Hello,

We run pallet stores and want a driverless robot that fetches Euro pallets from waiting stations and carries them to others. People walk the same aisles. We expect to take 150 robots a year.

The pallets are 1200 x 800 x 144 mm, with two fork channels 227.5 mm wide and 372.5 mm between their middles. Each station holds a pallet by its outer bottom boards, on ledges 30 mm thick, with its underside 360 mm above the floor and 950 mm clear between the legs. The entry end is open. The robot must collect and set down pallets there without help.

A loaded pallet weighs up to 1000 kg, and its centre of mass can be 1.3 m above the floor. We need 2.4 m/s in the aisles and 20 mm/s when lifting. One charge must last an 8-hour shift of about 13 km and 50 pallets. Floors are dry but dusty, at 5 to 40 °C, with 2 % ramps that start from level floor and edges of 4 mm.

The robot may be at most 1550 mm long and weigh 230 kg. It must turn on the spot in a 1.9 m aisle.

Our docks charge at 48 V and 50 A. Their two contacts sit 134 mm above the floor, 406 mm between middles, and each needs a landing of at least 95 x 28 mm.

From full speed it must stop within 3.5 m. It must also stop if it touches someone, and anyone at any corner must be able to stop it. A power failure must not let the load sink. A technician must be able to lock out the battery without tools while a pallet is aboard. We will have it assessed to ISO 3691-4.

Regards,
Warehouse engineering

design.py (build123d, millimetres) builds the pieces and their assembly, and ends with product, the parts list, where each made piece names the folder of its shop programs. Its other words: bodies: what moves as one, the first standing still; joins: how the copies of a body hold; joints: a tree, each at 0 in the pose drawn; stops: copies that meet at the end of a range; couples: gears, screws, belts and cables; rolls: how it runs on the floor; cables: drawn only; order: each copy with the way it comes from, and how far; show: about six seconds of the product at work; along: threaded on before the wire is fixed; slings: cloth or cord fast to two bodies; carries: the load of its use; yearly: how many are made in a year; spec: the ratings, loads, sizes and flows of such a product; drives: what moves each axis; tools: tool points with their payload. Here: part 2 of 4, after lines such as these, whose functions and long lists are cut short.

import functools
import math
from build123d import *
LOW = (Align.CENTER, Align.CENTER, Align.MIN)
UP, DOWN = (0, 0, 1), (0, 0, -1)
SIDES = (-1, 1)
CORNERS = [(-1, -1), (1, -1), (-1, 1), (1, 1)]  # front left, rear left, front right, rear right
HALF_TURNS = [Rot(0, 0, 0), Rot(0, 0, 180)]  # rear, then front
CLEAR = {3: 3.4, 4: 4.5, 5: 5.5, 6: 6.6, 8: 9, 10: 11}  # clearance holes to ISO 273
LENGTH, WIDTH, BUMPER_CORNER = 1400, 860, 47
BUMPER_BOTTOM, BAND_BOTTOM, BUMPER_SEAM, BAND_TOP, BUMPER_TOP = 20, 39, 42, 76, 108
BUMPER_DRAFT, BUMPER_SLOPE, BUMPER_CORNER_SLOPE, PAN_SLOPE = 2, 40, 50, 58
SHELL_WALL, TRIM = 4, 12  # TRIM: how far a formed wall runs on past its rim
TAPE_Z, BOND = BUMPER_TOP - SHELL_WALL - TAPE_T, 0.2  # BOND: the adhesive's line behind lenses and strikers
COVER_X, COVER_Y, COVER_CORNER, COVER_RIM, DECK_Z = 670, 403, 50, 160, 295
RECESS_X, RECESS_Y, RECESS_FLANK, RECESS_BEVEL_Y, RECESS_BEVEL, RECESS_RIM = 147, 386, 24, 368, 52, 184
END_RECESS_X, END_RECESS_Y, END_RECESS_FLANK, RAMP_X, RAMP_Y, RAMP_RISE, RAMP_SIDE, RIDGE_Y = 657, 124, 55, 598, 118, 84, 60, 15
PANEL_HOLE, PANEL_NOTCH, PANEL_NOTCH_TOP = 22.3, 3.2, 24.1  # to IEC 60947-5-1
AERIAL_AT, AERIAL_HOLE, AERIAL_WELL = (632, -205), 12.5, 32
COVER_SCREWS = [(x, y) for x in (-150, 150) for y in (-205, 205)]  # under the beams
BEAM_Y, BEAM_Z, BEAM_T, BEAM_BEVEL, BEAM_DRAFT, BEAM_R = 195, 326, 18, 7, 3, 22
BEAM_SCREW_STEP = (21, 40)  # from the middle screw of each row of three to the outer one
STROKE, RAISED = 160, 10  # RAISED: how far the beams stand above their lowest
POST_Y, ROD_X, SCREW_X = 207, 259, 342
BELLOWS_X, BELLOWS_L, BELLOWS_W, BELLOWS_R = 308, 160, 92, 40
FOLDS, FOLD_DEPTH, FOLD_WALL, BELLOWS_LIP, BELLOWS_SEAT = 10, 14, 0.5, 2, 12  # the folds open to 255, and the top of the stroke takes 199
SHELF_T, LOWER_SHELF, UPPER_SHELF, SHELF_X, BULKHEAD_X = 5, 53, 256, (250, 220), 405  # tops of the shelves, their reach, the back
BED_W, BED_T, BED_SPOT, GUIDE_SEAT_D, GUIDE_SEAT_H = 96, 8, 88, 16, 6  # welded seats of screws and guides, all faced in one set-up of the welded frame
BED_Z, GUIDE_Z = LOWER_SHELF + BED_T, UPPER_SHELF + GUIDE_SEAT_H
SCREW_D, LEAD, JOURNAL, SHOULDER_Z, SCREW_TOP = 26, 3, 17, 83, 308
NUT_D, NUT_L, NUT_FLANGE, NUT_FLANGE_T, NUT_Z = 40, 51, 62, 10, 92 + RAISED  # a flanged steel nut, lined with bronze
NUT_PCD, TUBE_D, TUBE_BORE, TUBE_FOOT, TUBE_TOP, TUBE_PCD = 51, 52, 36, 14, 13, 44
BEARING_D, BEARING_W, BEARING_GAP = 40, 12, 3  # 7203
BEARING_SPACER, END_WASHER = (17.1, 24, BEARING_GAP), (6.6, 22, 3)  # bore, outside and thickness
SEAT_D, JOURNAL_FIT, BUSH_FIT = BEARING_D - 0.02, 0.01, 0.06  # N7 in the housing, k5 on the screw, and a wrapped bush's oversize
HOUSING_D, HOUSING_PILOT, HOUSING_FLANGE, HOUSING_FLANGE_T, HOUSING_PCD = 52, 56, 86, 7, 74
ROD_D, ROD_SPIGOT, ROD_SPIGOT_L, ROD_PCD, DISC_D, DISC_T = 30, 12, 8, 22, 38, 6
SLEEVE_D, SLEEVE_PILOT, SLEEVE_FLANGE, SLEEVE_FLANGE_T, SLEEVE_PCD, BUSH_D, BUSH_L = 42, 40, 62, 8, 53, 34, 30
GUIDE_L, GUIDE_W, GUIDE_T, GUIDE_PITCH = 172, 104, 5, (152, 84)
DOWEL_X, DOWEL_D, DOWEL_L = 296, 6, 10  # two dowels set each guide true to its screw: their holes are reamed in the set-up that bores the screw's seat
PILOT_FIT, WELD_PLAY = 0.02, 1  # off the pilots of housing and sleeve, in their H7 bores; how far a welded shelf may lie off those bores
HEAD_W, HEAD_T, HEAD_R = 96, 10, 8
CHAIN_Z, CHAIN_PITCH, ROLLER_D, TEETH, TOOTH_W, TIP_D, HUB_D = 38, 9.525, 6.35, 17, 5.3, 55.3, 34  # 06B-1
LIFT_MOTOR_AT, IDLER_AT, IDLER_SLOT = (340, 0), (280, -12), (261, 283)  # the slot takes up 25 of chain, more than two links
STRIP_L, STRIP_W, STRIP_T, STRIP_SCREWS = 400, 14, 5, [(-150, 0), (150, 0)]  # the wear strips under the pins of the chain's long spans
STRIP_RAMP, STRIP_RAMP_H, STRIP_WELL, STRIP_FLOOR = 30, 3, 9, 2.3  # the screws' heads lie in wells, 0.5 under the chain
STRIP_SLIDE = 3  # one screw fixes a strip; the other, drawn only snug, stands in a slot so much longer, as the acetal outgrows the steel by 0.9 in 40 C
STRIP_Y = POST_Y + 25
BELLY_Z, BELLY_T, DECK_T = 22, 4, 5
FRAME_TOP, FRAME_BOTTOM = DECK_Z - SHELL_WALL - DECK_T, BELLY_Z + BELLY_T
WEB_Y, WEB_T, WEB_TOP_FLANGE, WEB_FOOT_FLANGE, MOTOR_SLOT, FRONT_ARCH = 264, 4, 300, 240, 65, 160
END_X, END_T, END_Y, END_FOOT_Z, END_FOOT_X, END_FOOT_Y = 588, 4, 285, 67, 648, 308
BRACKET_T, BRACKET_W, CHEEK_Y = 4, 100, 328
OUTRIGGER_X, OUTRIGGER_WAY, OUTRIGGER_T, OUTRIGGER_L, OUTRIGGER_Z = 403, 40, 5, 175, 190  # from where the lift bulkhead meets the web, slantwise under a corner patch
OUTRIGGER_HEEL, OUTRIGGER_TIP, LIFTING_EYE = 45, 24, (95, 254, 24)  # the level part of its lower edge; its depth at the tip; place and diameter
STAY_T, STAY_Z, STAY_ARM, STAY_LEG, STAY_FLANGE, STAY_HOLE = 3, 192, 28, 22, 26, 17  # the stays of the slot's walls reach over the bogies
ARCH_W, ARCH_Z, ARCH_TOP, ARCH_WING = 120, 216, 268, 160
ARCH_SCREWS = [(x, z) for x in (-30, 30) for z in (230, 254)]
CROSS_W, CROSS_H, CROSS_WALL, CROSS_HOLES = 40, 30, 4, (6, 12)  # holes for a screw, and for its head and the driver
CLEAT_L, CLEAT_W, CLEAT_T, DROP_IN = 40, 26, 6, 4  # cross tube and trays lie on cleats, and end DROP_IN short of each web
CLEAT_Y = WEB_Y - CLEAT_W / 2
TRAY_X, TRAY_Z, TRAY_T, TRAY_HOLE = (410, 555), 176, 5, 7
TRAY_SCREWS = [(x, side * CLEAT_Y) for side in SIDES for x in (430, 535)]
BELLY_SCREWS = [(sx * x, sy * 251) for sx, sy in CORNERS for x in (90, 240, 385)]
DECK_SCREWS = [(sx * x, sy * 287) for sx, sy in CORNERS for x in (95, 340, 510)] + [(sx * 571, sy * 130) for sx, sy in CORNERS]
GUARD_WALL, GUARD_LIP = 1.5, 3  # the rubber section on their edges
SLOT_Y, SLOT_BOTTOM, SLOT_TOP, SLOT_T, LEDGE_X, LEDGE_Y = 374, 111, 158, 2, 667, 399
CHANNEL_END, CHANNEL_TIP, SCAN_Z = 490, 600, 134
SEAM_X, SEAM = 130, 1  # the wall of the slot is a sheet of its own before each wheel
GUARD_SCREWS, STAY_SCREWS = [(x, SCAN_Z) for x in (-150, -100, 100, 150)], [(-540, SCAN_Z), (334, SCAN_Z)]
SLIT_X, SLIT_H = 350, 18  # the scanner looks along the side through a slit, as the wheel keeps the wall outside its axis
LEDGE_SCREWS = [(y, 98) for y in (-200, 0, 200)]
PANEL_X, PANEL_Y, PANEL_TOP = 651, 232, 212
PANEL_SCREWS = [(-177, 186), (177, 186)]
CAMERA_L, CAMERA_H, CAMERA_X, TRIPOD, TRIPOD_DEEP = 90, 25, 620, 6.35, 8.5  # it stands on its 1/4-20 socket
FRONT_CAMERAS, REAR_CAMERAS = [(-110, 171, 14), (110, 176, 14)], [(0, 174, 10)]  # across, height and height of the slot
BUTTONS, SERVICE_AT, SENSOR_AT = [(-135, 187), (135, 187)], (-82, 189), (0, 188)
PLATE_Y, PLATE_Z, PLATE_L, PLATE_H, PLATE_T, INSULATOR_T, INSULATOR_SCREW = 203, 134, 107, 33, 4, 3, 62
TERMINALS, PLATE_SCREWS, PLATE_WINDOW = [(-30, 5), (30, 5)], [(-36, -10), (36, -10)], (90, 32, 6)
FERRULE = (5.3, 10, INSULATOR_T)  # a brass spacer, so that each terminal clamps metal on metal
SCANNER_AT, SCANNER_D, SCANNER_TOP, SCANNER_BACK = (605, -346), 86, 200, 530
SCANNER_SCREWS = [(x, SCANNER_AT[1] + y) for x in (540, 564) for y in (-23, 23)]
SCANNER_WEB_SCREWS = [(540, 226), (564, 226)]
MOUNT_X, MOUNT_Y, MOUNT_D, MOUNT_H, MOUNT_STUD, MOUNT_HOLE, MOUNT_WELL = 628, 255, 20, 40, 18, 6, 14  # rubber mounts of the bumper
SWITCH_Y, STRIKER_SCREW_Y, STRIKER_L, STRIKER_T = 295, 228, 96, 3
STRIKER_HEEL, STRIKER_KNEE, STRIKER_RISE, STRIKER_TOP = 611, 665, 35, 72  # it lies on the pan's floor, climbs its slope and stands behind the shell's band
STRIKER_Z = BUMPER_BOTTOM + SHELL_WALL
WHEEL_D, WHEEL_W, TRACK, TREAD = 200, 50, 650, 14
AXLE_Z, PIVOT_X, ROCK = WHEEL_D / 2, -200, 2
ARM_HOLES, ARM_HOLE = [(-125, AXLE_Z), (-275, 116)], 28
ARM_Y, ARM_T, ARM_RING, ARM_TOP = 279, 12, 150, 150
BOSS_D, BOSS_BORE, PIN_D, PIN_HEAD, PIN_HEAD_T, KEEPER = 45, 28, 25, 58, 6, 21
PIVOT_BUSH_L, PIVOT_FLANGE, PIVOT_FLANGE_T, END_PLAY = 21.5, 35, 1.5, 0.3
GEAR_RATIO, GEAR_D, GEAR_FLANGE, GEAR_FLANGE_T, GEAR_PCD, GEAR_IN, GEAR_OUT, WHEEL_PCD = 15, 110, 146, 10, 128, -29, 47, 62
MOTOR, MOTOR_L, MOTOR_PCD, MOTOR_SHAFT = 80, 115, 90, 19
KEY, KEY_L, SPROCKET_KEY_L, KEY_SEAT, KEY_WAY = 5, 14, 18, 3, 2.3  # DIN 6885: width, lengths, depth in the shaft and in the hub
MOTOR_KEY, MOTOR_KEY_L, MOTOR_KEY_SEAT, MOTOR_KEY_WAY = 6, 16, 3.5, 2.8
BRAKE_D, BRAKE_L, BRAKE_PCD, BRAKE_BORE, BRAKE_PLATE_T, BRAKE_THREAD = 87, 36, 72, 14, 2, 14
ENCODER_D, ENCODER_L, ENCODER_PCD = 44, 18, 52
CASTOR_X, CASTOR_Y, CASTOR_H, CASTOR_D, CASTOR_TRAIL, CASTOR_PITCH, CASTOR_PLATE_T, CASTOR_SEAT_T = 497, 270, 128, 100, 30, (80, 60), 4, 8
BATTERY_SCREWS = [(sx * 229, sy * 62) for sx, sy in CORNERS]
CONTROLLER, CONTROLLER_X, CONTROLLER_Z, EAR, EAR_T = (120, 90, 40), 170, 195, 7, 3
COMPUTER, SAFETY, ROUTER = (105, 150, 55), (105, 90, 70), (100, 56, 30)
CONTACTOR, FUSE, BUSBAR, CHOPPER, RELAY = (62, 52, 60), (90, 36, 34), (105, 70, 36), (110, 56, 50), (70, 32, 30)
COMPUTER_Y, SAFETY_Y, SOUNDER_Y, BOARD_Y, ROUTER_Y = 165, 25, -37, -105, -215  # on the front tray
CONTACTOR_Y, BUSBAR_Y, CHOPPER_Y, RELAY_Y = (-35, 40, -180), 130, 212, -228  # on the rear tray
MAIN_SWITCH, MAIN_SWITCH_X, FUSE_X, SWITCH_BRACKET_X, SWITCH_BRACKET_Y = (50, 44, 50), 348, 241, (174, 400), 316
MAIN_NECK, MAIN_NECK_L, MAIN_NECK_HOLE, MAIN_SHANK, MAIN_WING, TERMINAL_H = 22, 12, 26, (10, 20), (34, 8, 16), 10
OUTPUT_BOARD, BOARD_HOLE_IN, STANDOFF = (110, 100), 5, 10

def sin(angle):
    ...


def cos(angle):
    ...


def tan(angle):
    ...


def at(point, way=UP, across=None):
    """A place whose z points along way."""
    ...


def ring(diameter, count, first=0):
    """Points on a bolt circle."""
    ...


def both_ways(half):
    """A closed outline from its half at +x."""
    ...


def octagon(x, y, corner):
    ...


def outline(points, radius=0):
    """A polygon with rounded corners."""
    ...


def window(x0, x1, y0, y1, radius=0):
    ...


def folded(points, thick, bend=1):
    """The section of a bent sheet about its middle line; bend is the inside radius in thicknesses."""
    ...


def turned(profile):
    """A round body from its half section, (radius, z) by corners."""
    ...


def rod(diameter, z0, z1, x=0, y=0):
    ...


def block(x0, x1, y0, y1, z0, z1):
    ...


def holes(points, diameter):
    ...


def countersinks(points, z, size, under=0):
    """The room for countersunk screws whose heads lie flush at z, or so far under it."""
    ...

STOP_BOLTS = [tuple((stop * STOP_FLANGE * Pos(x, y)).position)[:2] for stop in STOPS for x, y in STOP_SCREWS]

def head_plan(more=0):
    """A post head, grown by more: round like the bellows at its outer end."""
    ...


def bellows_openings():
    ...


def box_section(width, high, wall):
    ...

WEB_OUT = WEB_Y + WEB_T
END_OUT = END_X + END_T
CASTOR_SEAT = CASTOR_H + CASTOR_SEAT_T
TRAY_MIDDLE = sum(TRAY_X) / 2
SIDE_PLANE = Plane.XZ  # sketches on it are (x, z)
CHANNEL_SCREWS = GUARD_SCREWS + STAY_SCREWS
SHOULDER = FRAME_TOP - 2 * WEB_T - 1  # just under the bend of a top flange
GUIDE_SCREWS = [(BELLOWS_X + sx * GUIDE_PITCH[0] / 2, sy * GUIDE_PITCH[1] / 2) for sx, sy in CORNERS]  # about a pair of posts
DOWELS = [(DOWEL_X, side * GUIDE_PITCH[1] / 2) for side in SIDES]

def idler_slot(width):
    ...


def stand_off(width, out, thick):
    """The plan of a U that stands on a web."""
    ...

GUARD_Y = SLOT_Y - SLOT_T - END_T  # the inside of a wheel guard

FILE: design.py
def make_wheel_arch():
    """It stands above the wheel and holds its guard; its front leg ends the wheel's rise."""
    with BuildPart() as part:
        with BuildSketch(Plane.XY.offset(ARCH_Z)):
            add(stand_off(ARCH_W, GUARD_Y, END_T))
        extrude(amount=ARCH_TOP - ARCH_Z, dir=UP)
        with BuildSketch(SIDE_PLANE.offset(-GUARD_Y)):
            add(holes(ARCH_SCREWS, 5))
        extrude(amount=END_T, mode=Mode.SUBTRACT)
    return part.part


def make_wheel_guard():
    """Drawn in the side view, (x, z): it screens the wheel behind the cover's recess and holds the slot's walls. With it off, and the bumper let down, the wheel comes out sideways."""
    tongue, foot, wing_top = ARCH_W / 2 - 2 * END_T - 2, SCAN_Z - 12, RECESS_RIM + 14
    with BuildPart() as part:
        with BuildSketch():
            add(outline(both_ways([(ARCH_WING, foot), (ARCH_WING, wing_top), (tongue, wing_top), (tongue, ARCH_TOP)]), 8))
            add([holes(GUARD_SCREWS, 4), holes(ARCH_SCREWS, CLEAR[5])], mode=Mode.SUBTRACT)
        extrude(amount=END_T)
    return part.part


OUTRIGGER_Y = WEB_OUT + OUTRIGGER_T / 2 * cos(OUTRIGGER_WAY)  # one edge of its root meets the web, and the weld fills the wedge beside it


def make_outrigger():
    """Drawn along its length, (out, z): a rib on edge under the middle of the pallet's corner block. Web and lift bulkhead each take its moment in their own plane.
    Its hole is a lifting eye, and the front ones end the rise of the bogies' noses."""
    past_flange, under_flange = round((WEB_TOP_FLANGE + 1 - WEB_OUT) / sin(OUTRIGGER_WAY)), FRAME_TOP - WEB_T
    with BuildPart() as part:
        with BuildSketch():
            add(outline([(0, OUTRIGGER_Z), (OUTRIGGER_HEEL, OUTRIGGER_Z), (OUTRIGGER_L, FRAME_TOP - OUTRIGGER_TIP), (OUTRIGGER_L, FRAME_TOP),
                         (past_flange, FRAME_TOP), (past_flange, under_flange), (2 * WEB_T, under_flange), (0, SHOULDER)]))
            add(holes([LIFTING_EYE[:2]], LIFTING_EYE[2]), mode=Mode.SUBTRACT)
        extrude(amount=OUTRIGGER_T / 2, both=True)
    return part.part


def make_wall_stay():
    """An arm on a web, with a leg and a flange that holds the slot's wall; its screw lies on x = 0."""
    face, back, foot = SLOT_Y - SLOT_T, -STAY_HOLE, SCAN_Z - 12
    with BuildPart() as part:
        extrude(folded([(back + STAY_T / 2, WEB_OUT), (back + STAY_T / 2, face - STAY_T / 2), (back + STAY_FLANGE, face - STAY_T / 2)], STAY_T), amount=FRAME_TOP, dir=UP)
        with BuildSketch(Plane.YZ):
            add(outline([(WEB_OUT, STAY_Z), (face - 2 * STAY_LEG, STAY_Z), (face - STAY_LEG, STAY_Z - STAY_LEG), (face - STAY_LEG, foot), (face, foot), (face, STAY_Z),
                         (face - 2 * STAY_T - 2, STAY_Z), (face - 2 * STAY_LEG, STAY_Z + STAY_ARM), (WEB_OUT, STAY_Z + STAY_ARM)]))
        extrude(amount=STAY_FLANGE, both=True, mode=Mode.INTERSECT)
        with BuildSketch(SIDE_PLANE.offset(-face)):
            add(holes([(0, SCAN_Z)], 4))
        extrude(amount=STAY_T, mode=Mode.SUBTRACT)
    return part.part


SWITCH_EARS = [(x + side * (size[0] / 2 + EAR), SCAN_Z) for x, size in ((MAIN_SWITCH_X, MAIN_SWITCH), (FUSE_X, FUSE)) for side in SIDES]


def make_switch_bracket():
    """It stands on the right web, and carries the main switch and the fuse box."""
    near, far = SWITCH_BRACKET_X
    with BuildPart() as part:
        with BuildSketch(Plane.XY.offset(SCAN_Z)):
            with Locations(((near + far) / 2, 0)):
                add(stand_off(far - near, SWITCH_BRACKET_Y, END_T))
        extrude(amount=FUSE[1] / 2, both=True)
        with BuildSketch(SIDE_PLANE.offset(-SWITCH_BRACKET_Y)):
            add(holes(SWITCH_EARS, 4))
        extrude(amount=END_T, mode=Mode.SUBTRACT)
    return part.part


CROSS_SCREWS = [(0, side * CLEAT_Y) for side in SIDES]


def make_cross_tube():
    """It props the middle of the deck, and is unscrewed to let the battery out."""
    with BuildPart() as part:
        with BuildSketch(SIDE_PLANE):
            add(box_section(CROSS_W, CROSS_H, CROSS_WALL))
        extrude(amount=WEB_Y - DROP_IN, both=True)
        for diameter, way in zip(CROSS_HOLES, (DOWN, UP)):
            extrude(holes(CROSS_SCREWS, diameter), amount=CROSS_H, dir=way, mode=Mode.SUBTRACT)
    return part.part


CASTOR_BOLTS = [(sx * CASTOR_PITCH[0] / 2, sy * CASTOR_PITCH[1] / 2) for sx, sy in CORNERS]


SEAT_X, SEAT_Y = CASTOR_PITCH[0] / 2 + 16, CASTOR_PITCH[1] / 2 + 16


def castor_seat(plan):
    with BuildPart() as part:
        extrude(plan, amount=CASTOR_SEAT_T)
        extrude(holes(CASTOR_BOLTS, 8), amount=CASTOR_SEAT_T, mode=Mode.SUBTRACT)
    return part.part


def make_rear_castor_seat():
    """It spans from the lift bulkhead to the rear one, and narrows where the scanner hangs."""
    half = [(BULKHEAD_X - CASTOR_X, SEAT_Y), (SEAT_X, SEAT_Y), (SEAT_X + 16, 17), (END_X - CASTOR_X, 17)]
    return castor_seat(outline(half + [(x, -y) for x, y in reversed(half)]))


def make_front_castor_seat():
    return castor_seat(window(-SEAT_X, SEAT_X, -SEAT_Y, SEAT_Y, 5))


def make_belly_plate():
    with BuildPart() as part:
        with BuildSketch():
            add(outline(both_ways([(MOTOR_SLOT, -WEB_FOOT_FLANGE - 10), (MOTOR_SLOT + 10, -WEB_Y), (BULKHEAD_X, -WEB_Y), (BULKHEAD_X, WEB_Y), (MOTOR_SLOT + 10, WEB_Y), (MOTOR_SLOT, WEB_FOOT_FLANGE + 10)]), 6))
            add(holes(BELLY_SCREWS, CLEAR[6]), mode=Mode.SUBTRACT)
            add(holes(BATTERY_SCREWS, 5), mode=Mode.SUBTRACT)
            add(holes([(x, side * STRIP_Y) for x, _ in STRIP_SCREWS for side in SIDES], 4), mode=Mode.SUBTRACT)
            add(idler_slot(12), mode=Mode.SUBTRACT)  # for the key that holds the idler's bolt while the chain is set
        extrude(amount=BELLY_T)
    return part.part


def strip_openings(width):
    """A hole at the strip's fixed point, and a slot at its other screw."""
    with BuildSketch() as openings:
        add(holes(STRIP_SCREWS[:1], width))
        with Locations(STRIP_SCREWS[1]):
            SlotCenterToCenter(STRIP_SLIDE, width)
    return openings.sketch


def wear_strip_blank():
    with BuildPart() as blank:
        Box(STRIP_L, STRIP_W, STRIP_T, align=LOW)
        extrude(strip_openings(CLEAR[4]), amount=STRIP_T, mode=Mode.SUBTRACT)
    return blank.part


def make_wear_strip():
    end, run = STRIP_L / 2, STRIP_RAMP_H / tan(STRIP_RAMP)
    with BuildPart() as part:
        add(wear_strip_blank())
        extrude(Pos(0, 0, STRIP_FLOOR) * strip_openings(STRIP_WELL), amount=STRIP_T, mode=Mode.SUBTRACT)
        with BuildSketch(SIDE_PLANE):  # the chain runs up a ramp at either end
            add(outline(both_ways([(end, 0), (end, STRIP_T - STRIP_RAMP_H), (end - run, STRIP_T)])))
        extrude(amount=STRIP_W, both=True, mode=Mode.INTERSECT)
    return part.part


def make_edge_guard(opening, thick, low=0, high=DECK_Z):
    """A rubber U section round a cable way, in a sheet that lies from z = 0 to thick; an open way has it from low to high."""
    near, far, floor, top, radius = opening
    edge = lambda more: window(near - more, far + more, floor - more, top + more, radius + more)
    with BuildPart() as guard:
        with BuildSketch(Plane.XY.offset(-GUARD_WALL)):
            add(edge(GUARD_LIP))
            add(edge(-GUARD_WALL), mode=Mode.SUBTRACT)
            add(window(-LENGTH, LENGTH, low, high), mode=Mode.INTERSECT)
        extrude(amount=thick + 2 * GUARD_WALL)
        extrude(edge(2 * GUARD_LIP) - edge(0), amount=thick, dir=UP, mode=Mode.SUBTRACT)
    return guard.part


def make_deck_plate():
    """It lies under the top cover and carries the pallet's nine blocks."""
    half = [(110, 358), (160, 388), (544, 388), (604, 270), (END_OUT, 246)]
    with BuildPart() as part:
        with BuildSketch():
            add(outline(both_ways([(x, -y) for x, y in half] + half[::-1]), 8))
            add(window(END_X - 20, AERIAL_AT[0] + 12, AERIAL_AT[1] - 16, AERIAL_AT[1] + 16, 12))  # an ear for the aerial
            add(holes([AERIAL_AT], AERIAL_HOLE), mode=Mode.SUBTRACT)
            add(bellows_openings(), mode=Mode.SUBTRACT)
            for sx in SIDES:
                add(window(sx * 95, sx * 260, -125, 125, 25), mode=Mode.SUBTRACT)
                add(window(sx * 290, sx * 510, -125, 125, 25), mode=Mode.SUBTRACT)
            for sx, sy in CORNERS:
                add(window(sx * 175, sx * 395, sy * 312, sy * 366, 20), mode=Mode.SUBTRACT)
                add(window(sx * 420, sx * 535, sy * 160, sy * 245, 20), mode=Mode.SUBTRACT)
            add(holes(COVER_SCREWS, 5), mode=Mode.SUBTRACT)
        extrude(amount=DECK_T)
        add(countersinks(DECK_SCREWS, DECK_T, 6) + countersinks(STOP_BOLTS, DECK_T, 5), mode=Mode.SUBTRACT)
    return part.part


def ears(size, y):
    """The two screws of a case that stands at y on a tray."""
    return [(TRAY_MIDDLE + side * (size[0] / 2 + EAR), y) for side in SIDES]


BOARD_HOLES = [(sx * (OUTPUT_BOARD[0] / 2 - BOARD_HOLE_IN), sy * (OUTPUT_BOARD[1] / 2 - BOARD_HOLE_IN)) for sx, sy in CORNERS]
FRONT_EARS = ears(COMPUTER, COMPUTER_Y) + ears(SAFETY, SAFETY_Y) + ears(ROUTER, ROUTER_Y)
REAR_EARS = ears(BUSBAR, BUSBAR_Y) + ears(CHOPPER, CHOPPER_Y) + ears(RELAY, RELAY_Y) + [point for y in CONTACTOR_Y for point in ears(CONTACTOR, y)]


def tray(floor_holes):
    with BuildPart() as part:
        with BuildSketch(Plane.XY.offset(TRAY_Z)):
            add(window(*TRAY_X, DROP_IN - WEB_Y, WEB_Y - DROP_IN, 5))
            add([holes(TRAY_SCREWS, TRAY_HOLE), floor_holes], mode=Mode.SUBTRACT)
        extrude(amount=-TRAY_T)
    return part.part


def make_front_tray():
    return tray(holes(FRONT_EARS, 4) + holes([(TRAY_MIDDLE + x, BOARD_Y + y) for x, y in BOARD_HOLES], 3) + holes([(TRAY_MIDDLE, SOUNDER_Y)], PANEL_HOLE))


def make_rear_tray():
    return tray(holes(REAR_EARS, 4))


# ================================================================ Scanner slot and end panels

LEDGE_CORNER = LEDGE_X + LEDGE_Y - COVER_CORNER  # x + y along the ledges' cut corners
LEDGE_EDGE = SLOT_Y + SLOT_T - 0.5


def channel(x0, x1):
    """A length of the slot's left wall; the scanner stands at its rear end."""
    wall, low, high = SLOT_T / 2 - SLOT_Y, SLOT_BOTTOM + SLOT_T / 2, SLOT_TOP - SLOT_T / 2
    heel = -SLOT_Y - SLOT_T - 1
    with BuildPart() as part:
        with BuildSketch(Plane.YZ):
            add(folded([(-LEDGE_Y, low), (wall, low), (wall, high), (-LEDGE_Y, high)], SLOT_T))
        extrude(amount=LEDGE_X, both=True)
        with BuildSketch():
            add(outline([(-END_OUT, 0), (CHANNEL_END, 0), (CHANNEL_END, heel), (CHANNEL_TIP + 18, heel), (CHANNEL_TIP, -LEDGE_Y), (LEDGE_Y - LEDGE_CORNER, -LEDGE_Y),
                         (-heel - LEDGE_CORNER, heel), (-END_OUT, heel)]))
            add(window(x0, x1, -WIDTH, 0), mode=Mode.INTERSECT)
        extrude(amount=SLOT_TOP, mode=Mode.INTERSECT)
        with BuildSketch(Plane.XY.offset(SLOT_TOP)):  # the upper flange follows the cover's recess
            add(outline(both_ways([(RECESS_X, -LEDGE_Y), (RECESS_X - 30, -RECESS_Y)])))
        extrude(amount=-SLOT_T, mode=Mode.SUBTRACT)
        with BuildSketch(SIDE_PLANE):
            add(holes(CHANNEL_SCREWS, CLEAR[4]))
            add(window(SLIT_X, LENGTH, SCAN_Z - SLIT_H / 2, SCAN_Z + SLIT_H / 2, 3))
        extrude(amount=WIDTH, mode=Mode.SUBTRACT)
    return part.part


def make_side_channel():
    return channel(SEAM_X + SEAM / 2, LENGTH)


def make_wheel_cover():
    return channel(SEAM / 2 - SEAM_X, SEAM_X - SEAM / 2)


def make_corner_channel():
    return channel(-LENGTH, -SEAM_X - SEAM / 2)


def make_service_channel():
    """The corner channel of the right side. Once the main switch's key is drawn, two screws free it and the fuses lie open."""
    with BuildPart() as part:
        add(make_corner_channel())
        with BuildSketch(SIDE_PLANE):
            add(holes([(-MAIN_SWITCH_X, SCAN_Z)], MAIN_NECK_HOLE))
        extrude(amount=WIDTH, mode=Mode.SUBTRACT)
    return part.part


def ledge_plan(notch_y, notch_x):
    """The rear one, from above."""
    heel = END_OUT + 2 * SLOT_T + 1
    return outline([(END_OUT, -END_Y + 20), (heel, -END_Y + 20), (heel + 12, -END_Y), (LEDGE_X - 16, -END_Y - 35), (LEDGE_X, -END_Y - 28), (LEDGE_X, -notch_y - 8), (notch_x, -notch_y), (notch_x, notch_y),
                    (LEDGE_X, notch_y + 8), (LEDGE_X, LEDGE_CORNER - LEDGE_X), (LEDGE_CORNER - LEDGE_EDGE, LEDGE_EDGE), (heel, LEDGE_EDGE), (heel, END_FOOT_Y - 1), (END_OUT, END_FOOT_Y - 1)])


def make_end_ledge():
    wall, top = END_OUT + SLOT_T / 2, SLOT_BOTTOM + SLOT_T / 2
    with BuildPart() as part:
        with BuildSketch(SIDE_PLANE):
            add(folded([(wall, LEDGE_SCREWS[0][1] - 10), (wall, top), (LEDGE_X, top)], SLOT_T))
        extrude(amount=LEDGE_Y, both=True)
        extrude(ledge_plan(END_RECESS_Y - 6, END_RECESS_X), amount=SLOT_TOP, dir=UP, mode=Mode.INTERSECT)
        with BuildSketch(Plane.YZ):
            add(holes(LEDGE_SCREWS, CLEAR[4]))
        extrude(amount=LENGTH, mode=Mode.SUBTRACT)
    return part.part


def end_panel(cameras, cut_outs):
    """The roof of the slot, with the panel bent up before it and a flange behind."""
    back, floor, face = END_OUT + SLOT_T / 2, SLOT_TOP - SLOT_T / 2, PANEL_X - SLOT_T / 2
    root = PANEL_X - 2 * SLOT_T - 2
    with BuildPart() as part:
        with BuildSketch(SIDE_PLANE):
            add(folded([(back, PANEL_SCREWS[0][1] + 12), (back, floor), (face, floor), (face, PANEL_TOP)], SLOT_T))
        extrude(amount=PANEL_Y, both=True)
        with BuildSketch(Plane.XY.offset(SLOT_TOP)):
            add(ledge_plan(PANEL_Y + 3, root))
            add(window(0, END_OUT + 2 * SLOT_T + 1, -WIDTH, WIDTH), mode=Mode.SUBTRACT)
            add(window(root, LENGTH, -PANEL_Y - 3, PANEL_Y + 3), mode=Mode.SUBTRACT)
        extrude(amount=-SLOT_T)
        with BuildSketch(Plane.XY.offset(SLOT_TOP)):
            add(holes([(CAMERA_X + CAMERA_H / 2, y) for y, _, _ in cameras], 7))
        extrude(amount=-SLOT_T, mode=Mode.SUBTRACT)
        with BuildSketch(Plane.YZ.offset(END_OUT)):
            add(holes(PANEL_SCREWS, CLEAR[4]))
        extrude(amount=SLOT_T, mode=Mode.SUBTRACT)
        with BuildSketch(Plane.YZ.offset(PANEL_X)):
            add(holes(PANEL_SCREWS, 12))  # the screws and the driver go in here
            for y, z, high in cameras:
                add(window(y - 43, y + 43, z - high / 2, z + high / 2, 3))
            add(cut_outs)
        extrude(amount=-SLOT_T, mode=Mode.SUBTRACT)
    return part.part


def make_front_panel():
    return end_panel(FRONT_CAMERAS, holes([SENSOR_AT], 12.3))


def make_rear_panel():
    return end_panel(REAR_CAMERAS, holes([*BUTTONS, SERVICE_AT], 19.3))


def make_scanner_bracket():
    foot, wall = SCANNER_TOP + END_T / 2, -WEB_OUT - END_T / 2
    with BuildPart() as part:
        with BuildSketch(Plane.YZ.offset(SCANNER_BACK)):
            add(folded([(SCANNER_SCREWS[0][1] - 12, foot), (wall, foot), (wall, SCANNER_WEB_SCREWS[0][1] + 12)], END_T))
        extrude(amount=44, dir=(1, 0, 0))
        extrude(holes(SCANNER_SCREWS, CLEAR[5]), amount=DECK_Z, mode=Mode.SUBTRACT)
        with BuildSketch(SIDE_PLANE):
            add(holes(SCANNER_WEB_SCREWS, CLEAR[4]))
        extrude(amount=WIDTH, mode=Mode.SUBTRACT)
    return part.part


def make_insulator():
    with BuildPart() as part:
        with BuildSketch():
            RectangleRounded(2 * INSULATOR_SCREW + 14, PLATE_H + 4, 3)
            add([holes(TERMINALS, FERRULE[1] + 0.3), holes(PLATE_SCREWS, CLEAR[3])], mode=Mode.SUBTRACT)
            add(holes([(side * INSULATOR_SCREW, 0) for side in SIDES], CLEAR[4]), mode=Mode.SUBTRACT)
        extrude(amount=INSULATOR_T)
    return part.part


def make_charging_plate():
    with BuildPart() as part:
        with BuildSketch():
            RectangleRounded(PLATE_L, PLATE_H, 2)
        extrude(amount=PLATE_T)
        add(countersinks(TERMINALS, PLATE_T, 5) + countersinks(PLATE_SCREWS, PLATE_T, 3), mode=Mode.SUBTRACT)
    return part.part


STRIKER_SCREW, TARGET = [(0, STRIKER_SCREW_Y - MOUNT_Y)], [(0, SWITCH_Y - MOUNT_Y)]


def make_striker():
    """A steel shoe that hangs on a rubber mount, and carries the pan by its foot, the shell by its leg, and the target.
    A shift of about 6.5 any way opens its switch, and one of 10 takes the target right out from under it."""
    foot = STRIKER_Z + STRIKER_T / 2
    leg = lambda z: LENGTH / 2 - SHELL_WALL - BOND - STRIKER_T / 2 - (z - BUMPER_SEAM) * tan(BUMPER_DRAFT)
    bend = foot + (leg(BUMPER_SEAM) - STRIKER_KNEE) * tan(STRIKER_RISE)
    with BuildPart() as part:
        with BuildSketch(SIDE_PLANE):
            add(folded([(STRIKER_HEEL, foot), (STRIKER_KNEE, foot), (leg(bend), bend), (leg(STRIKER_TOP), STRIKER_TOP)], STRIKER_T))
        extrude(amount=STRIKER_L / 2, both=True)
        fillet(part.edges().filter_by(Axis.Z).group_by(Axis.X)[0], 6)
        with BuildSketch(Plane.XY.offset(STRIKER_Z)):  # its holes are alike at both ends, so it fits all four corners
            with Locations(*[Pos(MOUNT_X, 0) * turn for turn in HALF_TURNS]):
                add([holes([(0, 0)], CLEAR[6]), holes(STRIKER_SCREW, 4), holes(TARGET, CLEAR[4])])
        extrude(amount=STRIKER_T, mode=Mode.SUBTRACT)
    return part.part

# ================================================================ Bogies

BOSS_Y = (WEB_OUT + END_PLAY + PIVOT_FLANGE_T, CHEEK_Y - END_PLAY - PIVOT_FLANGE_T)
GEAR_BOLTS, MOTOR_BOLTS, WHEEL_BOLTS = ring(GEAR_PCD, 6), ring(MOTOR_PCD, 4, 45), ring(WHEEL_PCD, 6)
BRAKE_BOLTS, ENCODER_BOLTS = ring(BRAKE_PCD, 3, 90), ring(ENCODER_PCD, 2)
MOTOR_BACK = GEAR_IN - MOTOR_L
BRAKE_FACE = MOTOR_BACK - BRAKE_PLATE_T
BRAKE_BACK = BRAKE_FACE - BRAKE_L


def horn(x, z, angle):
    """The top of a horn on the bogie arm, which lies flat under the frame at (x, z) when the arm has rocked by angle."""
    return [(x + dx, AXLE_Z + (z - AXLE_Z + (x + dx - PIVOT_X) * sin(angle)) / cos(angle)) for dx in (-16, 16)]


def make_bogie_arm():
    """Drawn in the side view, (x, z): it carries the gearbox at one end and the front castor at the other."""
    nose, arch = -CASTOR_X - 48, END_T / 2 - ARCH_W / 2
    outrigger = -OUTRIGGER_X - (ARM_Y + ARM_T / 2 - OUTRIGGER_Y) / tan(OUTRIGGER_WAY)  # where it crosses the arm
    with BuildPart() as arm:
        with BuildSketch():
            add(outline([(0, AXLE_Z - 50), (PIVOT_X - 35, AXLE_Z - 42), (-BULKHEAD_X, CASTOR_SEAT), (nose, CASTOR_SEAT), (nose, CASTOR_SEAT + 24), *horn(outrigger, OUTRIGGER_Z, ROCK),
                         (PIVOT_X - 62, ARM_TOP), (arch - 45, ARM_TOP), *horn(arch, ARCH_Z, -ROCK), (0, ARM_TOP)], 6))
            with Locations((0, AXLE_Z)):
                Circle(ARM_RING / 2)
                Circle(GEAR_D / 2 + 0.1, mode=Mode.SUBTRACT)
                add(holes(GEAR_BOLTS, 8), mode=Mode.SUBTRACT)
            add(holes([(PIVOT_X, AXLE_Z)], BOSS_D + 0.2), mode=Mode.SUBTRACT)
            add(holes(ARM_HOLES, ARM_HOLE), mode=Mode.SUBTRACT)
        extrude(amount=ARM_T)
    return arm.part


BOSS_L = round(BOSS_Y[1] - BOSS_Y[0], 1)
BOSS_PROFILE = [(BOSS_BORE / 2 + 1, 0), (BOSS_D / 2 - 1, 0), (BOSS_D / 2, 1), (BOSS_D / 2, BOSS_L - 1), (BOSS_D / 2 - 1, BOSS_L), (BOSS_BORE / 2 + 1, BOSS_L), (BOSS_BORE / 2, BOSS_L - 1), (BOSS_BORE / 2, 1)]


def make_bogie_boss():
    return turned(BOSS_PROFILE)


def make_pivot_bush():
    bore, out = PIN_D / 2, (BOSS_BORE + BUSH_FIT) / 2
    return turned([(bore, 0), (PIVOT_FLANGE / 2, 0), (PIVOT_FLANGE / 2, PIVOT_FLANGE_T), (out, PIVOT_FLANGE_T), (out, PIVOT_BUSH_L), (bore, PIVOT_BUSH_L)])


PIN_L, PIN_FIT = CHEEK_Y + BRACKET_T - WEB_Y + 4, 0.04
PIN_PROFILE = [(0, -PIN_L), (PIN_D / 2 - 1.5, -PIN_L), ((PIN_D - PIN_FIT) / 2, 2.5 - PIN_L), ((PIN_D - PIN_FIT) / 2, 0), (PIN_HEAD / 2, 0), (PIN_HEAD / 2, PIN_HEAD_T - 0.5),
               (PIN_HEAD / 2 - 0.5, PIN_HEAD_T), (0, PIN_HEAD_T)]


def make_pivot_pin():
    with BuildPart() as pin:
        add(turned(PIN_PROFILE))
        extrude(holes([(0, KEEPER)], CLEAR[4]), amount=PIN_HEAD_T, mode=Mode.SUBTRACT)
    return pin.part


# The parts of a drive share one frame: z runs outward from the arm's outer face, and -y is up.

def make_wheel_gearbox():
    with BuildPart() as case:
        out = GEAR_D / 2
        add(turned([(15.1, GEAR_IN + 3), (35.05, GEAR_IN + 3), (35.05, GEAR_IN), (out - 1, GEAR_IN), (out, GEAR_IN + 1), (out, 0), (GEAR_FLANGE / 2, 0), (GEAR_FLANGE / 2, GEAR_FLANGE_T), (out, GEAR_FLANGE_T),
                    (out, 32), (out - 2, 34), (40.05, 34), (40.05, 22.1), (45, 22.1), (45, 10.9), (15.1, 10.9), (15.1, -9.9), (20, -9.9), (20, -16.1), (15.1, -16.1)]))
        extrude(holes(GEAR_BOLTS, CLEAR[8]), amount=GEAR_FLANGE_T, mode=Mode.SUBTRACT)
        add([rod(5, GEAR_IN, GEAR_IN + 12, *bolt) for bolt in MOTOR_BOLTS], mode=Mode.SUBTRACT)
    return case.part


def make_wheel_gearbox_input():
    with BuildPart() as shaft:
        add(turned([(MOTOR_SHAFT / 2, GEAR_IN + 5), (15, GEAR_IN + 5), (15, -16), (19, -16), (19, -10), (15, -10), (15, 10.5), (0, 10.5), (0, 3), (MOTOR_SHAFT / 2, 3)]))
        add(block(-MOTOR_KEY / 2, MOTOR_KEY / 2, 0, -MOTOR_SHAFT / 2 - MOTOR_KEY_WAY, GEAR_IN, 1), mode=Mode.SUBTRACT)
    return shaft.part


def make_wheel_gearbox_output():
    with BuildPart() as flange:
        add(turned([(0, 11), (44, 11), (44, 22), (40, 22), (40, GEAR_OUT), (19.98, GEAR_OUT), (19.98, GEAR_OUT + 5), (19, GEAR_OUT + 6), (0, GEAR_OUT + 6)]))
        add([rod(8, GEAR_OUT - 14, GEAR_OUT, *bolt) for bolt in WHEEL_BOLTS], mode=Mode.SUBTRACT)
    return flange.part


WHEEL_Z = (TRACK / 2 - WHEEL_W / 2 - ARM_Y - ARM_T, TRACK / 2 + WHEEL_W / 2 - ARM_Y - ARM_T)
WHEEL_DISC = 9


def make_wheel_centre():
    rim, (inner, outer) = WHEEL_D / 2 - TREAD, WHEEL_Z
    with BuildPart() as centre:
        add(turned([(20, GEAR_OUT), (rim - 12, GEAR_OUT), (rim - 7, GEAR_OUT - 5), (rim - 5, inner), (rim, inner), (rim, outer), (rim - 6, outer), (rim - 9, GEAR_OUT + WHEEL_DISC), (20, GEAR_OUT + WHEEL_DISC)]))
        extrude(holes(WHEEL_BOLTS, CLEAR[8]) + holes(ring(116, 6, 30), 24), amount=outer, mode=Mode.SUBTRACT)
    return centre.part


def make_wheel_tyre():
    with BuildPart() as tyre:
        add(rod(WHEEL_D, *WHEEL_Z))
        fillet(tyre.edges().filter_by(GeomType.CIRCLE), 4)
        add(rod(WHEEL_D - 2 * TREAD, *WHEEL_Z), mode=Mode.SUBTRACT)
    return tyre.part


def servo_case(size, length, pcd, screw, pilot, core):
    """A square servo motor behind its flange face at z = 0, grooved for the driver that reaches its four screws."""
    with BuildPart() as case:
        extrude(outline(octagon(size / 2, size / 2, size / 20)), amount=-length)
        add(rod(pilot, 0, 2.9))
        for bolt in ring(pcd, 4, 45):
            add(rod(CLEAR[screw], 0, -10, *bolt), mode=Mode.SUBTRACT)
            add(rod(2.6 * screw, -10, -length, *bolt), mode=Mode.SUBTRACT)
            add(block(bolt[0], 2 * bolt[0], bolt[1], 2 * bolt[1], -10, -length), mode=Mode.SUBTRACT)
        add(rod(core + 1, -19.9, 14.9 - length), mode=Mode.SUBTRACT)
    return case.part


def make_drive_motor():
    with BuildPart() as motor:
        with Locations((0, 0, GEAR_IN)):
            add(servo_case(MOTOR, MOTOR_L, MOTOR_PCD, 5, 70, 45))
        add(rod(20.1, 0, MOTOR_BACK), mode=Mode.SUBTRACT)
        add([rod(4, MOTOR_BACK, MOTOR_BACK + BRAKE_THREAD, *bolt) for bolt in BRAKE_BOLTS], mode=Mode.SUBTRACT)
        add(block(-14, 14, -MOTOR / 2, -MOTOR / 2 - 22, MOTOR_BACK + 10, MOTOR_BACK + 38))  # angled power socket
    return motor.part


def key_place(radius, z):
    """The floor of a keyway on the -y side of a shaft."""
    return at((0, -radius, z), (0, -1, 0), (1, 0, 0))


BRAKE_KEY_AT, MOTOR_KEY_AT = key_place(BRAKE_BORE / 2 - KEY_SEAT, BRAKE_FACE - 9), key_place(MOTOR_SHAFT / 2 - MOTOR_KEY_SEAT, GEAR_IN + 18)


def make_key(width=KEY, length=KEY_L):
    with BuildPart() as key:
        with BuildSketch():
            SlotOverall(length, width, rotation=90)
        extrude(amount=width)
    return key.part


def make_drive_rotor():
    with BuildPart() as rotor:
        add(turned([(0, 1), (MOTOR_SHAFT / 2 - 0.5, 1), (MOTOR_SHAFT / 2, 0.5), (MOTOR_SHAFT / 2, GEAR_IN + 3), (10, GEAR_IN + 3), (10, GEAR_IN - 20), (22.5, GEAR_IN - 20), (22.5, MOTOR_BACK + 15), (10, MOTOR_BACK + 15),
                    (10, BRAKE_FACE - 0.1), (BRAKE_BORE / 2, BRAKE_FACE - 0.1), (BRAKE_BORE / 2, BRAKE_BACK + 2), (5, BRAKE_BACK + 2), (5, BRAKE_BACK - 12), (0, BRAKE_BACK - 12)]))
        add([BRAKE_KEY_AT * make_key(), MOTOR_KEY_AT * make_key(MOTOR_KEY, MOTOR_KEY_L)], mode=Mode.SUBTRACT)
    return rotor.part


def make_brake_plate():
    with BuildPart() as plate:  # the steel face that the disc rubs on
        with BuildSketch(Plane.XY.offset(BRAKE_FACE)):
            Circle(BRAKE_D / 2 - 0.5)
            add([holes([(0, 0)], 32), holes(BRAKE_BOLTS, 4.3)], mode=Mode.SUBTRACT)
        extrude(amount=BRAKE_PLATE_T)
    return plate.part


def make_brake():
    with BuildPart() as brake:
        add(turned([(12.5, BRAKE_FACE - 6.2), (BRAKE_D / 2 - 0.5, BRAKE_FACE - 6.2), (BRAKE_D / 2 - 0.5, BRAKE_FACE - 11.4), (BRAKE_D / 2, BRAKE_FACE - 11.4), (BRAKE_D / 2, BRAKE_BACK + 1), (BRAKE_D / 2 - 1, BRAKE_BACK), (12.5, BRAKE_BACK)]))
        add([rod(8, BRAKE_FACE, BRAKE_FACE - 7, *bolt) for bolt in BRAKE_BOLTS])  # spacer sleeves
        add([rod(4.3, BRAKE_FACE, BRAKE_BACK, *bolt) for bolt in BRAKE_BOLTS], mode=Mode.SUBTRACT)
        add([rod(3, BRAKE_BACK, BRAKE_BACK + 8, *bolt) for bolt in ENCODER_BOLTS], mode=Mode.SUBTRACT)
    return brake.part


def make_brake_disc():
    with BuildPart() as disc:
        add(turned([(BRAKE_BORE / 2, BRAKE_FACE - 0.1), (31, BRAKE_FACE - 0.1), (31, BRAKE_FACE - 6.1), (12, BRAKE_FACE - 6.1), (12, BRAKE_FACE - 18), (BRAKE_BORE / 2, BRAKE_FACE - 18)]))
        add(block(-KEY / 2, KEY / 2, 0, -BRAKE_BORE / 2 - KEY_WAY, BRAKE_FACE, BRAKE_BACK), mode=Mode.SUBTRACT)
    return disc.part


def make_encoder():
    back = BRAKE_BACK - ENCODER_L
    with BuildPart() as encoder:
        add(rod(ENCODER_D, BRAKE_BACK, back))
        with BuildSketch(Plane.XY.offset(BRAKE_BACK)):
            SlotOverall(ENCODER_PCD + 10, 12)
            add(holes(ENCODER_BOLTS, CLEAR[3]), mode=Mode.SUBTRACT)
        extrude(amount=-2)
        add(block(-14, 14, 0, -ENCODER_D / 2 - 8, back + 1, back + 13))  # two sockets
        add(turned([(0, BRAKE_BACK), (8.1, BRAKE_BACK), (8.1, BRAKE_BACK - 5.9), (17, BRAKE_BACK - 5.9), (17, BRAKE_BACK - 9.1), (8.1, BRAKE_BACK - 9.1), (8.1, back + 4), (0, back + 4)]), mode=Mode.SUBTRACT)
    return encoder.part


def make_encoder_disc():
    z = BRAKE_BACK
    return turned([(5, z - 1), (8, z - 1), (8, z - 6), (16, z - 6), (16, z - 9), (8, z - 9), (8, z - 12), (5, z - 12)])


CASTOR_AXLE = (CASTOR_TRAIL, 0, CASTOR_D / 2 - CASTOR_H)


def make_castor_plate():
    with BuildPart() as plate:
        with BuildSketch():
            RectangleRounded(100, 85, 8)
            add(holes(CASTOR_BOLTS, CLEAR[8]), mode=Mode.SUBTRACT)
        extrude(amount=-CASTOR_PLATE_T)
        add(turned([(0, 0), (34, 0), (34, -13), (10, -13), (10, -18), (16, -18), (16, -22), (0, -22)]))  # race and king pin
    return plate.part


def make_castor_fork():
    with BuildPart() as fork:
        with BuildSketch(SIDE_PLANE):
            add(outline([(-28, -24), (30, -24), (CASTOR_TRAIL + 15, CASTOR_AXLE[2] - 15), (CASTOR_TRAIL - 15, CASTOR_AXLE[2] - 15)], 5))
            add(holes([CASTOR_AXLE[::2]], 15.1), mode=Mode.SUBTRACT)
        extrude(amount=6, both=True)
        add(turned([(10.05, -13.05), (34, -13.05), (34, -23), (31, -26), (0, -26), (0, -22.2), (16.2, -22.2), (16.2, -17.9), (10.05, -17.9)]))
    return fork.part


def make_castor_wheels():
    r = CASTOR_D / 2
    half = [(7.5, 6.1), (14, 6.1), (14, 8), (r - 3, 8), (r, 11), (r, 28), (r - 3, 31), (r - 11, 31), (r - 14, 25), (14, 25), (12, 31), (0, 31)]
    return turned([(x, -z) for x, z in reversed(half)] + half)


# ================================================================ Lift

HEAD_Z = BEAM_Z - HEAD_T
TUBE_Z = NUT_Z + NUT_FLANGE_T
ROD_Z = FRAME_BOTTOM + RAISED + DISC_T
SLEEVE_Z = FRAME_BOTTOM + DISC_T + STROKE
GUIDE_TOP = GUIDE_Z + GUIDE_T
BEARINGS_Z = (SHOULDER_Z - 2 * BEARING_W - BEARING_GAP, SHOULDER_Z - BEARING_W)
SPROCKET_Z = CHAIN_Z - TOOTH_W / 2
KEY_Z = CHAIN_Z - 1 + SPROCKET_KEY_L / 2
NUT_BOLTS, TUBE_BOLTS, HOUSING_BOLTS, SLEEVE_BOLTS = ring(NUT_PCD, 4, 45), ring(TUBE_PCD, 4, 45), ring(HOUSING_PCD, 4, 45), ring(SLEEVE_PCD, 3, 60)
ROD_BOLTS = ring(ROD_PCD, 2, 90)


def keyed_end():
    """A shaft end for a sprocket: an open keyway, and a thread for the screw that draws it up."""
    with BuildPart() as end:
        add(rod(JOURNAL, SPROCKET_Z + 0.5, BEARINGS_Z[0]))
        chamfer(end.edges().sort_by(Axis.Z)[0], 1)  # the lead-in for bearings and sprocket
        add(block(JOURNAL / 2 - KEY_SEAT, JOURNAL, -KEY / 2, KEY / 2, 0, KEY_Z + SPROCKET_KEY_L / 2), mode=Mode.SUBTRACT)
        add(rod(6, 0, SPROCKET_Z + 14), mode=Mode.SUBTRACT)
    return end.part


def make_lead_screw():
    with BuildPart() as screw:
        add(rod(SCREW_D, SHOULDER_Z, SCREW_TOP))
        chamfer(screw.edges().sort_by(Axis.Z)[-1], 1)
        add([keyed_end(), rod(JOURNAL + JOURNAL_FIT, BEARINGS_Z[0], SHOULDER_Z)])
    return screw.part


def make_lead_nut():
    bore = SCREW_D / 2 + 0.1
    with BuildPart() as nut:
        add(turned([(bore, 0), (NUT_FLANGE / 2, 0), (NUT_FLANGE / 2, NUT_FLANGE_T), (NUT_D / 2 - 0.02, NUT_FLANGE_T), (NUT_D / 2 - 0.02, NUT_L - 1), (NUT_D / 2 - 1, NUT_L), (bore, NUT_L)]))
        extrude(holes(NUT_BOLTS, CLEAR[6]), amount=NUT_FLANGE_T, mode=Mode.SUBTRACT)
    return nut.part


TUBE_L, NUT_SEAT = HEAD_Z - TUBE_Z, NUT_L - NUT_FLANGE_T + 2
TUBE_PROFILE = [(NUT_D / 2 + 0.5, 0), (NUT_FLANGE / 2 - 0.5, 0), (NUT_FLANGE / 2, 0.5), (NUT_FLANGE / 2, TUBE_FOOT + 6), (TUBE_D / 2, TUBE_FOOT + 11), (TUBE_D / 2, TUBE_L - 0.5), (TUBE_D / 2 - 0.5, TUBE_L),
                (TUBE_BORE / 2, TUBE_L), (TUBE_BORE / 2, NUT_SEAT + 2), (NUT_D / 2, NUT_SEAT), (NUT_D / 2, 0.5)]


def make_push_tube():
    with BuildPart() as tube:
        add(turned(TUBE_PROFILE))
        add([rod(6, 0, TUBE_FOOT, *bolt) for bolt in NUT_BOLTS], mode=Mode.SUBTRACT)
        add([rod(4, TUBE_L - TUBE_TOP, TUBE_L, *bolt) for bolt in TUBE_BOLTS], mode=Mode.SUBTRACT)
    return tube.part


HOUSING_H, HOUSING_FOOT, PILOT_R = SHOULDER_Z - BED_Z, 1 - BED_T, (HOUSING_PILOT - PILOT_FIT) / 2
HOUSING_PROFILE = [(SEAT_D / 2 + 0.5, HOUSING_FOOT), (PILOT_R - 0.5, HOUSING_FOOT), (PILOT_R, HOUSING_FOOT + 0.5), (PILOT_R, 0),
                   (HOUSING_FLANGE / 2, 0), (HOUSING_FLANGE / 2, HOUSING_FLANGE_T),
                   (HOUSING_D / 2, HOUSING_FLANGE_T), (HOUSING_D / 2, HOUSING_H - 0.5), (HOUSING_D / 2 - 0.5, HOUSING_H), (SEAT_D / 2 + 0.5, HOUSING_H), (SEAT_D / 2, HOUSING_H - 0.5),
                   (SEAT_D / 2, HOUSING_H - BEARING_W), (BEARING_D / 2 - 2.5, HOUSING_H - BEARING_W), (BEARING_D / 2 - 2.5, HOUSING_H - BEARING_W - BEARING_GAP),
                   (SEAT_D / 2, HOUSING_H - BEARING_W - BEARING_GAP), (SEAT_D / 2, HOUSING_FOOT + 0.5)]


def make_bearing_housing():
    with BuildPart() as housing:
        add(turned(HOUSING_PROFILE))
        extrude(holes(HOUSING_BOLTS, CLEAR[5]), amount=HOUSING_FLANGE_T, mode=Mode.SUBTRACT)
    return housing.part


def make_bearing_spacer():
    """Ground to the width of its housing's rib, so that the matched pair has its own light preload when the inner rings are drawn up solid."""
    return make_washer(*BEARING_SPACER)


BALL_D, BALL_PCD = 6.75, (BEARING_D + JOURNAL) / 2


def make_bearing_outer_ring():
    with BuildPart() as outer:
        add(rod(BEARING_D, 0, BEARING_W))
        chamfer(outer.edges().filter_by(GeomType.CIRCLE), 0.6)
        add(rod(BALL_PCD + 4, 0, BEARING_W), mode=Mode.SUBTRACT)
        with Locations((0, 0, BEARING_W / 2)):
            Torus(BALL_PCD / 2, BALL_D / 2 + 0.03, mode=Mode.SUBTRACT)
    return outer.part


def make_bearing_inner_ring():
    with BuildPart() as inner:  # with its balls, drawn as one band
        add(rod(BALL_PCD - 4, 0, BEARING_W))
        with Locations((0, 0, BEARING_W / 2)):
            Torus(BALL_PCD / 2, BALL_D / 2)
        add(rod(JOURNAL, 0, BEARING_W), mode=Mode.SUBTRACT)
    return inner.part


ROD_L = HEAD_Z - ROD_Z
ROD_R = ROD_D / 2 - 0.02
ROD_PROFILE = [(0, 0), (ROD_R - 1, 0), (ROD_R, 1.5), (ROD_R, ROD_L), (ROD_SPIGOT / 2 - 0.02, ROD_L), (ROD_SPIGOT / 2 - 0.02, ROD_L + ROD_SPIGOT_L - 0.5), (ROD_SPIGOT / 2 - 0.5, ROD_L + ROD_SPIGOT_L), (0, ROD_L + ROD_SPIGOT_L)]
ROD_THREAD, ROD_BOLT_DEEP = 18, 13


def make_guide_rod():
    """Two screws hold it up in its post head, whether the beam is on or not."""
    with BuildPart() as guide:
        add(turned(ROD_PROFILE))
        add([rod(6, 0, ROD_THREAD), rod(6, ROD_L + ROD_SPIGOT_L - ROD_THREAD, ROD_L + ROD_SPIGOT_L)], mode=Mode.SUBTRACT)
        add([rod(4, ROD_L - ROD_BOLT_DEEP, ROD_L, *bolt) for bolt in ROD_BOLTS], mode=Mode.SUBTRACT)
    return guide.part


def make_stop_disc():
    with BuildPart() as disc:  # it lands on the belly plate, and at the top meets the sleeve
        add(rod(DISC_D, -DISC_T, 0))
        add(countersinks([(0, 0)], 0, 6), mode=Mode.SUBTRACT)
    return disc.part


SLEEVE_L, SLEEVE_PILOT_R = GUIDE_TOP - SLEEVE_Z, (SLEEVE_PILOT - PILOT_FIT) / 2
SLEEVE_PROFILE = [(BUSH_D / 2 + 0.5, 0), (SLEEVE_D / 2 - 0.5, 0), (SLEEVE_D / 2, 0.5), (SLEEVE_D / 2, SLEEVE_L - SLEEVE_FLANGE_T - GUIDE_T), (SLEEVE_FLANGE / 2, SLEEVE_L - SLEEVE_FLANGE_T - GUIDE_T),
                  (SLEEVE_FLANGE / 2, SLEEVE_L - GUIDE_T), (SLEEVE_PILOT_R, SLEEVE_L - GUIDE_T), (SLEEVE_PILOT_R, SLEEVE_L - 0.5), (SLEEVE_PILOT_R - 0.5, SLEEVE_L), (BUSH_D / 2 + 0.5, SLEEVE_L),
                  (BUSH_D / 2, SLEEVE_L - 0.5), (BUSH_D / 2, 0.5)]


def make_guide_sleeve():
    with BuildPart() as sleeve:
        add(turned(SLEEVE_PROFILE))
        extrude(holes(SLEEVE_BOLTS, 5), amount=SLEEVE_L, mode=Mode.SUBTRACT)
    return sleeve.part


def make_guide_bush():
    out = (BUSH_D + BUSH_FIT) / 2
    return turned([(ROD_D / 2, 0), (out - 0.4, 0), (out, 1), (out, BUSH_L - 1), (out - 0.4, BUSH_L), (ROD_D / 2, BUSH_L)])


def guide_plate_blank():
    with BuildPart() as blank:
        with BuildSketch():
            with Locations((BELLOWS_X, 0)):
                RectangleRounded(GUIDE_L, GUIDE_W, 8)
            add([holes([(ROD_X, 0)], SLEEVE_PILOT - 0.8), holes([(SCREW_X, 0)], NUT_FLANGE + 4), holes(GUIDE_SCREWS, CLEAR[5])], mode=Mode.SUBTRACT)
        extrude(amount=GUIDE_T)
        add(countersinks([(ROD_X + x, y) for x, y in SLEEVE_BOLTS], GUIDE_T, 5), mode=Mode.SUBTRACT)
    return blank.part


def make_guide_plate():
    """The floor of the bellows' well. The seat of the sleeve and the dowels' holes are cut in one set-up."""
    with BuildPart() as plate:
        add(guide_plate_blank())
        extrude(holes([(ROD_X, 0)], SLEEVE_PILOT) + holes(DOWELS, DOWEL_D), amount=GUIDE_T, mode=Mode.SUBTRACT)
    return plate.part


def make_post_head():
    with BuildPart() as head:  # tapped on one diagonal only, so that a beam goes on one way round
        with BuildSketch():
            add(head_plan())
            add(holes([(ROD_X, 0)], ROD_SPIGOT), mode=Mode.SUBTRACT)
            add(holes([(SCREW_X, 0)], SCREW_D + 3), mode=Mode.SUBTRACT)
            add(holes([(ROD_X + k * BEAM_SCREW_STEP[0], k * BEAM_SCREW_STEP[1]) for k in SIDES], 6), mode=Mode.SUBTRACT)
        extrude(amount=HEAD_T)
        add(countersinks([(SCREW_X + x, y) for x, y in TUBE_BOLTS] + [(ROD_X + x, y) for x, y in ROD_BOLTS], HEAD_T, 4), mode=Mode.SUBTRACT)
    return head.part


def make_mirrored_post_head():
    with BuildPart() as head:
        mirror(make_post_head(), about=Plane.XZ)
    return head.part


BELLOWS_H = HEAD_Z - GUIDE_TOP


def pleated(profile):
    """A section, (distance in from the outline, z) by corners, led round the bellows' oblong."""
    x, y = BELLOWS_L / 2 - BELLOWS_R, BELLOWS_W / 2 - BELLOWS_R
    section = outline([(BELLOWS_R - inward, z) for inward, z in profile]).face()
    with BuildPart() as part:
        revolve(Plane.XZ.shift_origin((x, 0, 0)).offset(-y) * section, Axis((x, y, 0), UP), 90)
        extrude(Pos(x, 0) * (Plane.XZ * section), amount=y, dir=(0, 1, 0))
        extrude(Pos(0, y) * (Plane.YZ * section), amount=x, dir=(1, 0, 0))
        mirror(about=Plane.XZ)
        mirror(about=Plane.YZ)
    return part.part


def bellows_walls():
    """The outer and the inner zigzag, from the foot up; each ends on the lip that is bonded to its plate."""
    step = (BELLOWS_H - 2 * BELLOWS_LIP) / (2 * FOLDS)
    shift = FOLD_WALL * FOLD_DEPTH / step / 2
    outer = [((FOLD_DEPTH - shift) * (k % 2), BELLOWS_LIP + k * step) for k in range(2 * FOLDS + 1)]
    inner = [(inward + shift, z) for inward, z in outer]
    return [(0, 0), *outer, (0, BELLOWS_H)], [(BELLOWS_SEAT, 0), (BELLOWS_SEAT, BELLOWS_LIP - 0.5), *inner, (BELLOWS_SEAT, BELLOWS_H - BELLOWS_LIP + 0.5), (BELLOWS_SEAT, BELLOWS_H)]


def make_bellows():
    outer, inner = bellows_walls()
    return pleated(outer + inner[::-1])


PITCH_R = CHAIN_PITCH / 2 / sin(180 / TEETH)


def toothed_disc():
    """The teeth of a sprocket, with a gap at +x."""
    with BuildPart() as disc:
        with BuildSketch():
            Circle(TIP_D / 2)
            with PolarLocations(PITCH_R, TEETH):
                Circle(ROLLER_D / 2 + 0.15, mode=Mode.SUBTRACT)
                add(outline([(-1.2, -3.05), (3, -5.2), (3, 5.2), (-1.2, 3.05)]), mode=Mode.SUBTRACT)
        extrude(amount=TOOTH_W / 2, both=True)
    return disc.part


def make_sprocket():
    nose = BEARINGS_Z[0] - CHAIN_Z
    with BuildPart() as sprocket:
        add(toothed_disc())
        add(turned([(0, 0), (HUB_D / 2, 0), (HUB_D / 2, nose - 3), (12, nose - 2), (12, nose), (0, nose)]))
        add([rod(JOURNAL, -nose, nose), block(0, JOURNAL / 2 + KEY_WAY, -KEY / 2, KEY / 2, -nose, nose)], mode=Mode.SUBTRACT)
    return sprocket.part


IDLER_W = 9


def make_idler():
    with BuildPart() as idler:
        add(toothed_disc())
        add(rod(HUB_D, -IDLER_W / 2 + 0.5, IDLER_W / 2 - 0.5))
        add([rod(19.1, -IDLER_W, IDLER_W), rod(24.2, -2.05, 2.05)], mode=Mode.SUBTRACT)
    return idler.part


def make_idler_race():
    h = IDLER_W / 2
    return turned([(5, -h), (9.5, -h), (9.5, -2), (12, -2), (12, 2), (9.5, 2), (9.5, h), (5, h)])


SPACER_D, SPACER_BORE, SPACER_L = 18, 10.5, LOWER_SHELF - SHELF_T - CHAIN_Z - IDLER_W / 2


def make_idler_spacer():
    return turned([(SPACER_BORE / 2, 0), (SPACER_D / 2, 0), (SPACER_D / 2, SPACER_L), (SPACER_BORE / 2, SPACER_L)])


POSTS = [(sx * SCREW_X, sy * POST_Y) for sx, sy in CORNERS]
CHAIN_WHEELS = [(POSTS[0], 1), (POSTS[1], 1), (IDLER_AT, -1), (LIFT_MOTOR_AT, 1), (POSTS[3], 1), (POSTS[2], 1)]  # in the chain's order; -1 turns the other way


@functools.cache
def chain_path():
    """The arc of the chain round each wheel, (centre, hand, first angle, wrap), its rollers, and the angle of a roller on each wheel."""
    headings, runs = [], []
    for (a, hand_a), (b, hand_b) in zip(CHAIN_WHEELS, CHAIN_WHEELS[1:] + CHAIN_WHEELS[:1]):
        span, aside = math.dist(a, b), (hand_b - hand_a) * PITCH_R
        headings.append(math.degrees(math.atan2(b[1] - a[1], b[0] - a[0]) - math.asin(aside / span)))
        runs.append(math.sqrt(span ** 2 - aside ** 2) / CHAIN_PITCH)
    wraps = [(hand * (headings[k] - headings[k - 1])) % 360 for k, (_, hand) in enumerate(CHAIN_WHEELS)]
    total = sum(runs) + sum(wraps) * TEETH / 360
    step = total / (2 * round(total / 2))
    rollers, phases, arcs, ahead = [], {}, [], 0
    for k, (centre, hand) in enumerate(CHAIN_WHEELS):
        first = headings[k - 1] - 90 * hand
        arcs.append((centre, hand, first, wraps[k]))
        phases[centre] = first + hand * ahead * 360 / TEETH
        while ahead < wraps[k] * TEETH / 360:
            rollers.append(Vector(centre) + Vector(PITCH_R, 0).rotate(Axis.Z, first + hand * ahead * 360 / TEETH))
            ahead += step
        ahead -= wraps[k] * TEETH / 360
        leave = Vector(centre) + Vector(PITCH_R, 0).rotate(Axis.Z, headings[k] - 90 * hand)
        while ahead < runs[k] - 1e-6:
            rollers.append(leave + Vector(ahead * CHAIN_PITCH, 0).rotate(Axis.Z, headings[k]))
            ahead += step
        ahead -= runs[k]
    return arcs, rollers, phases
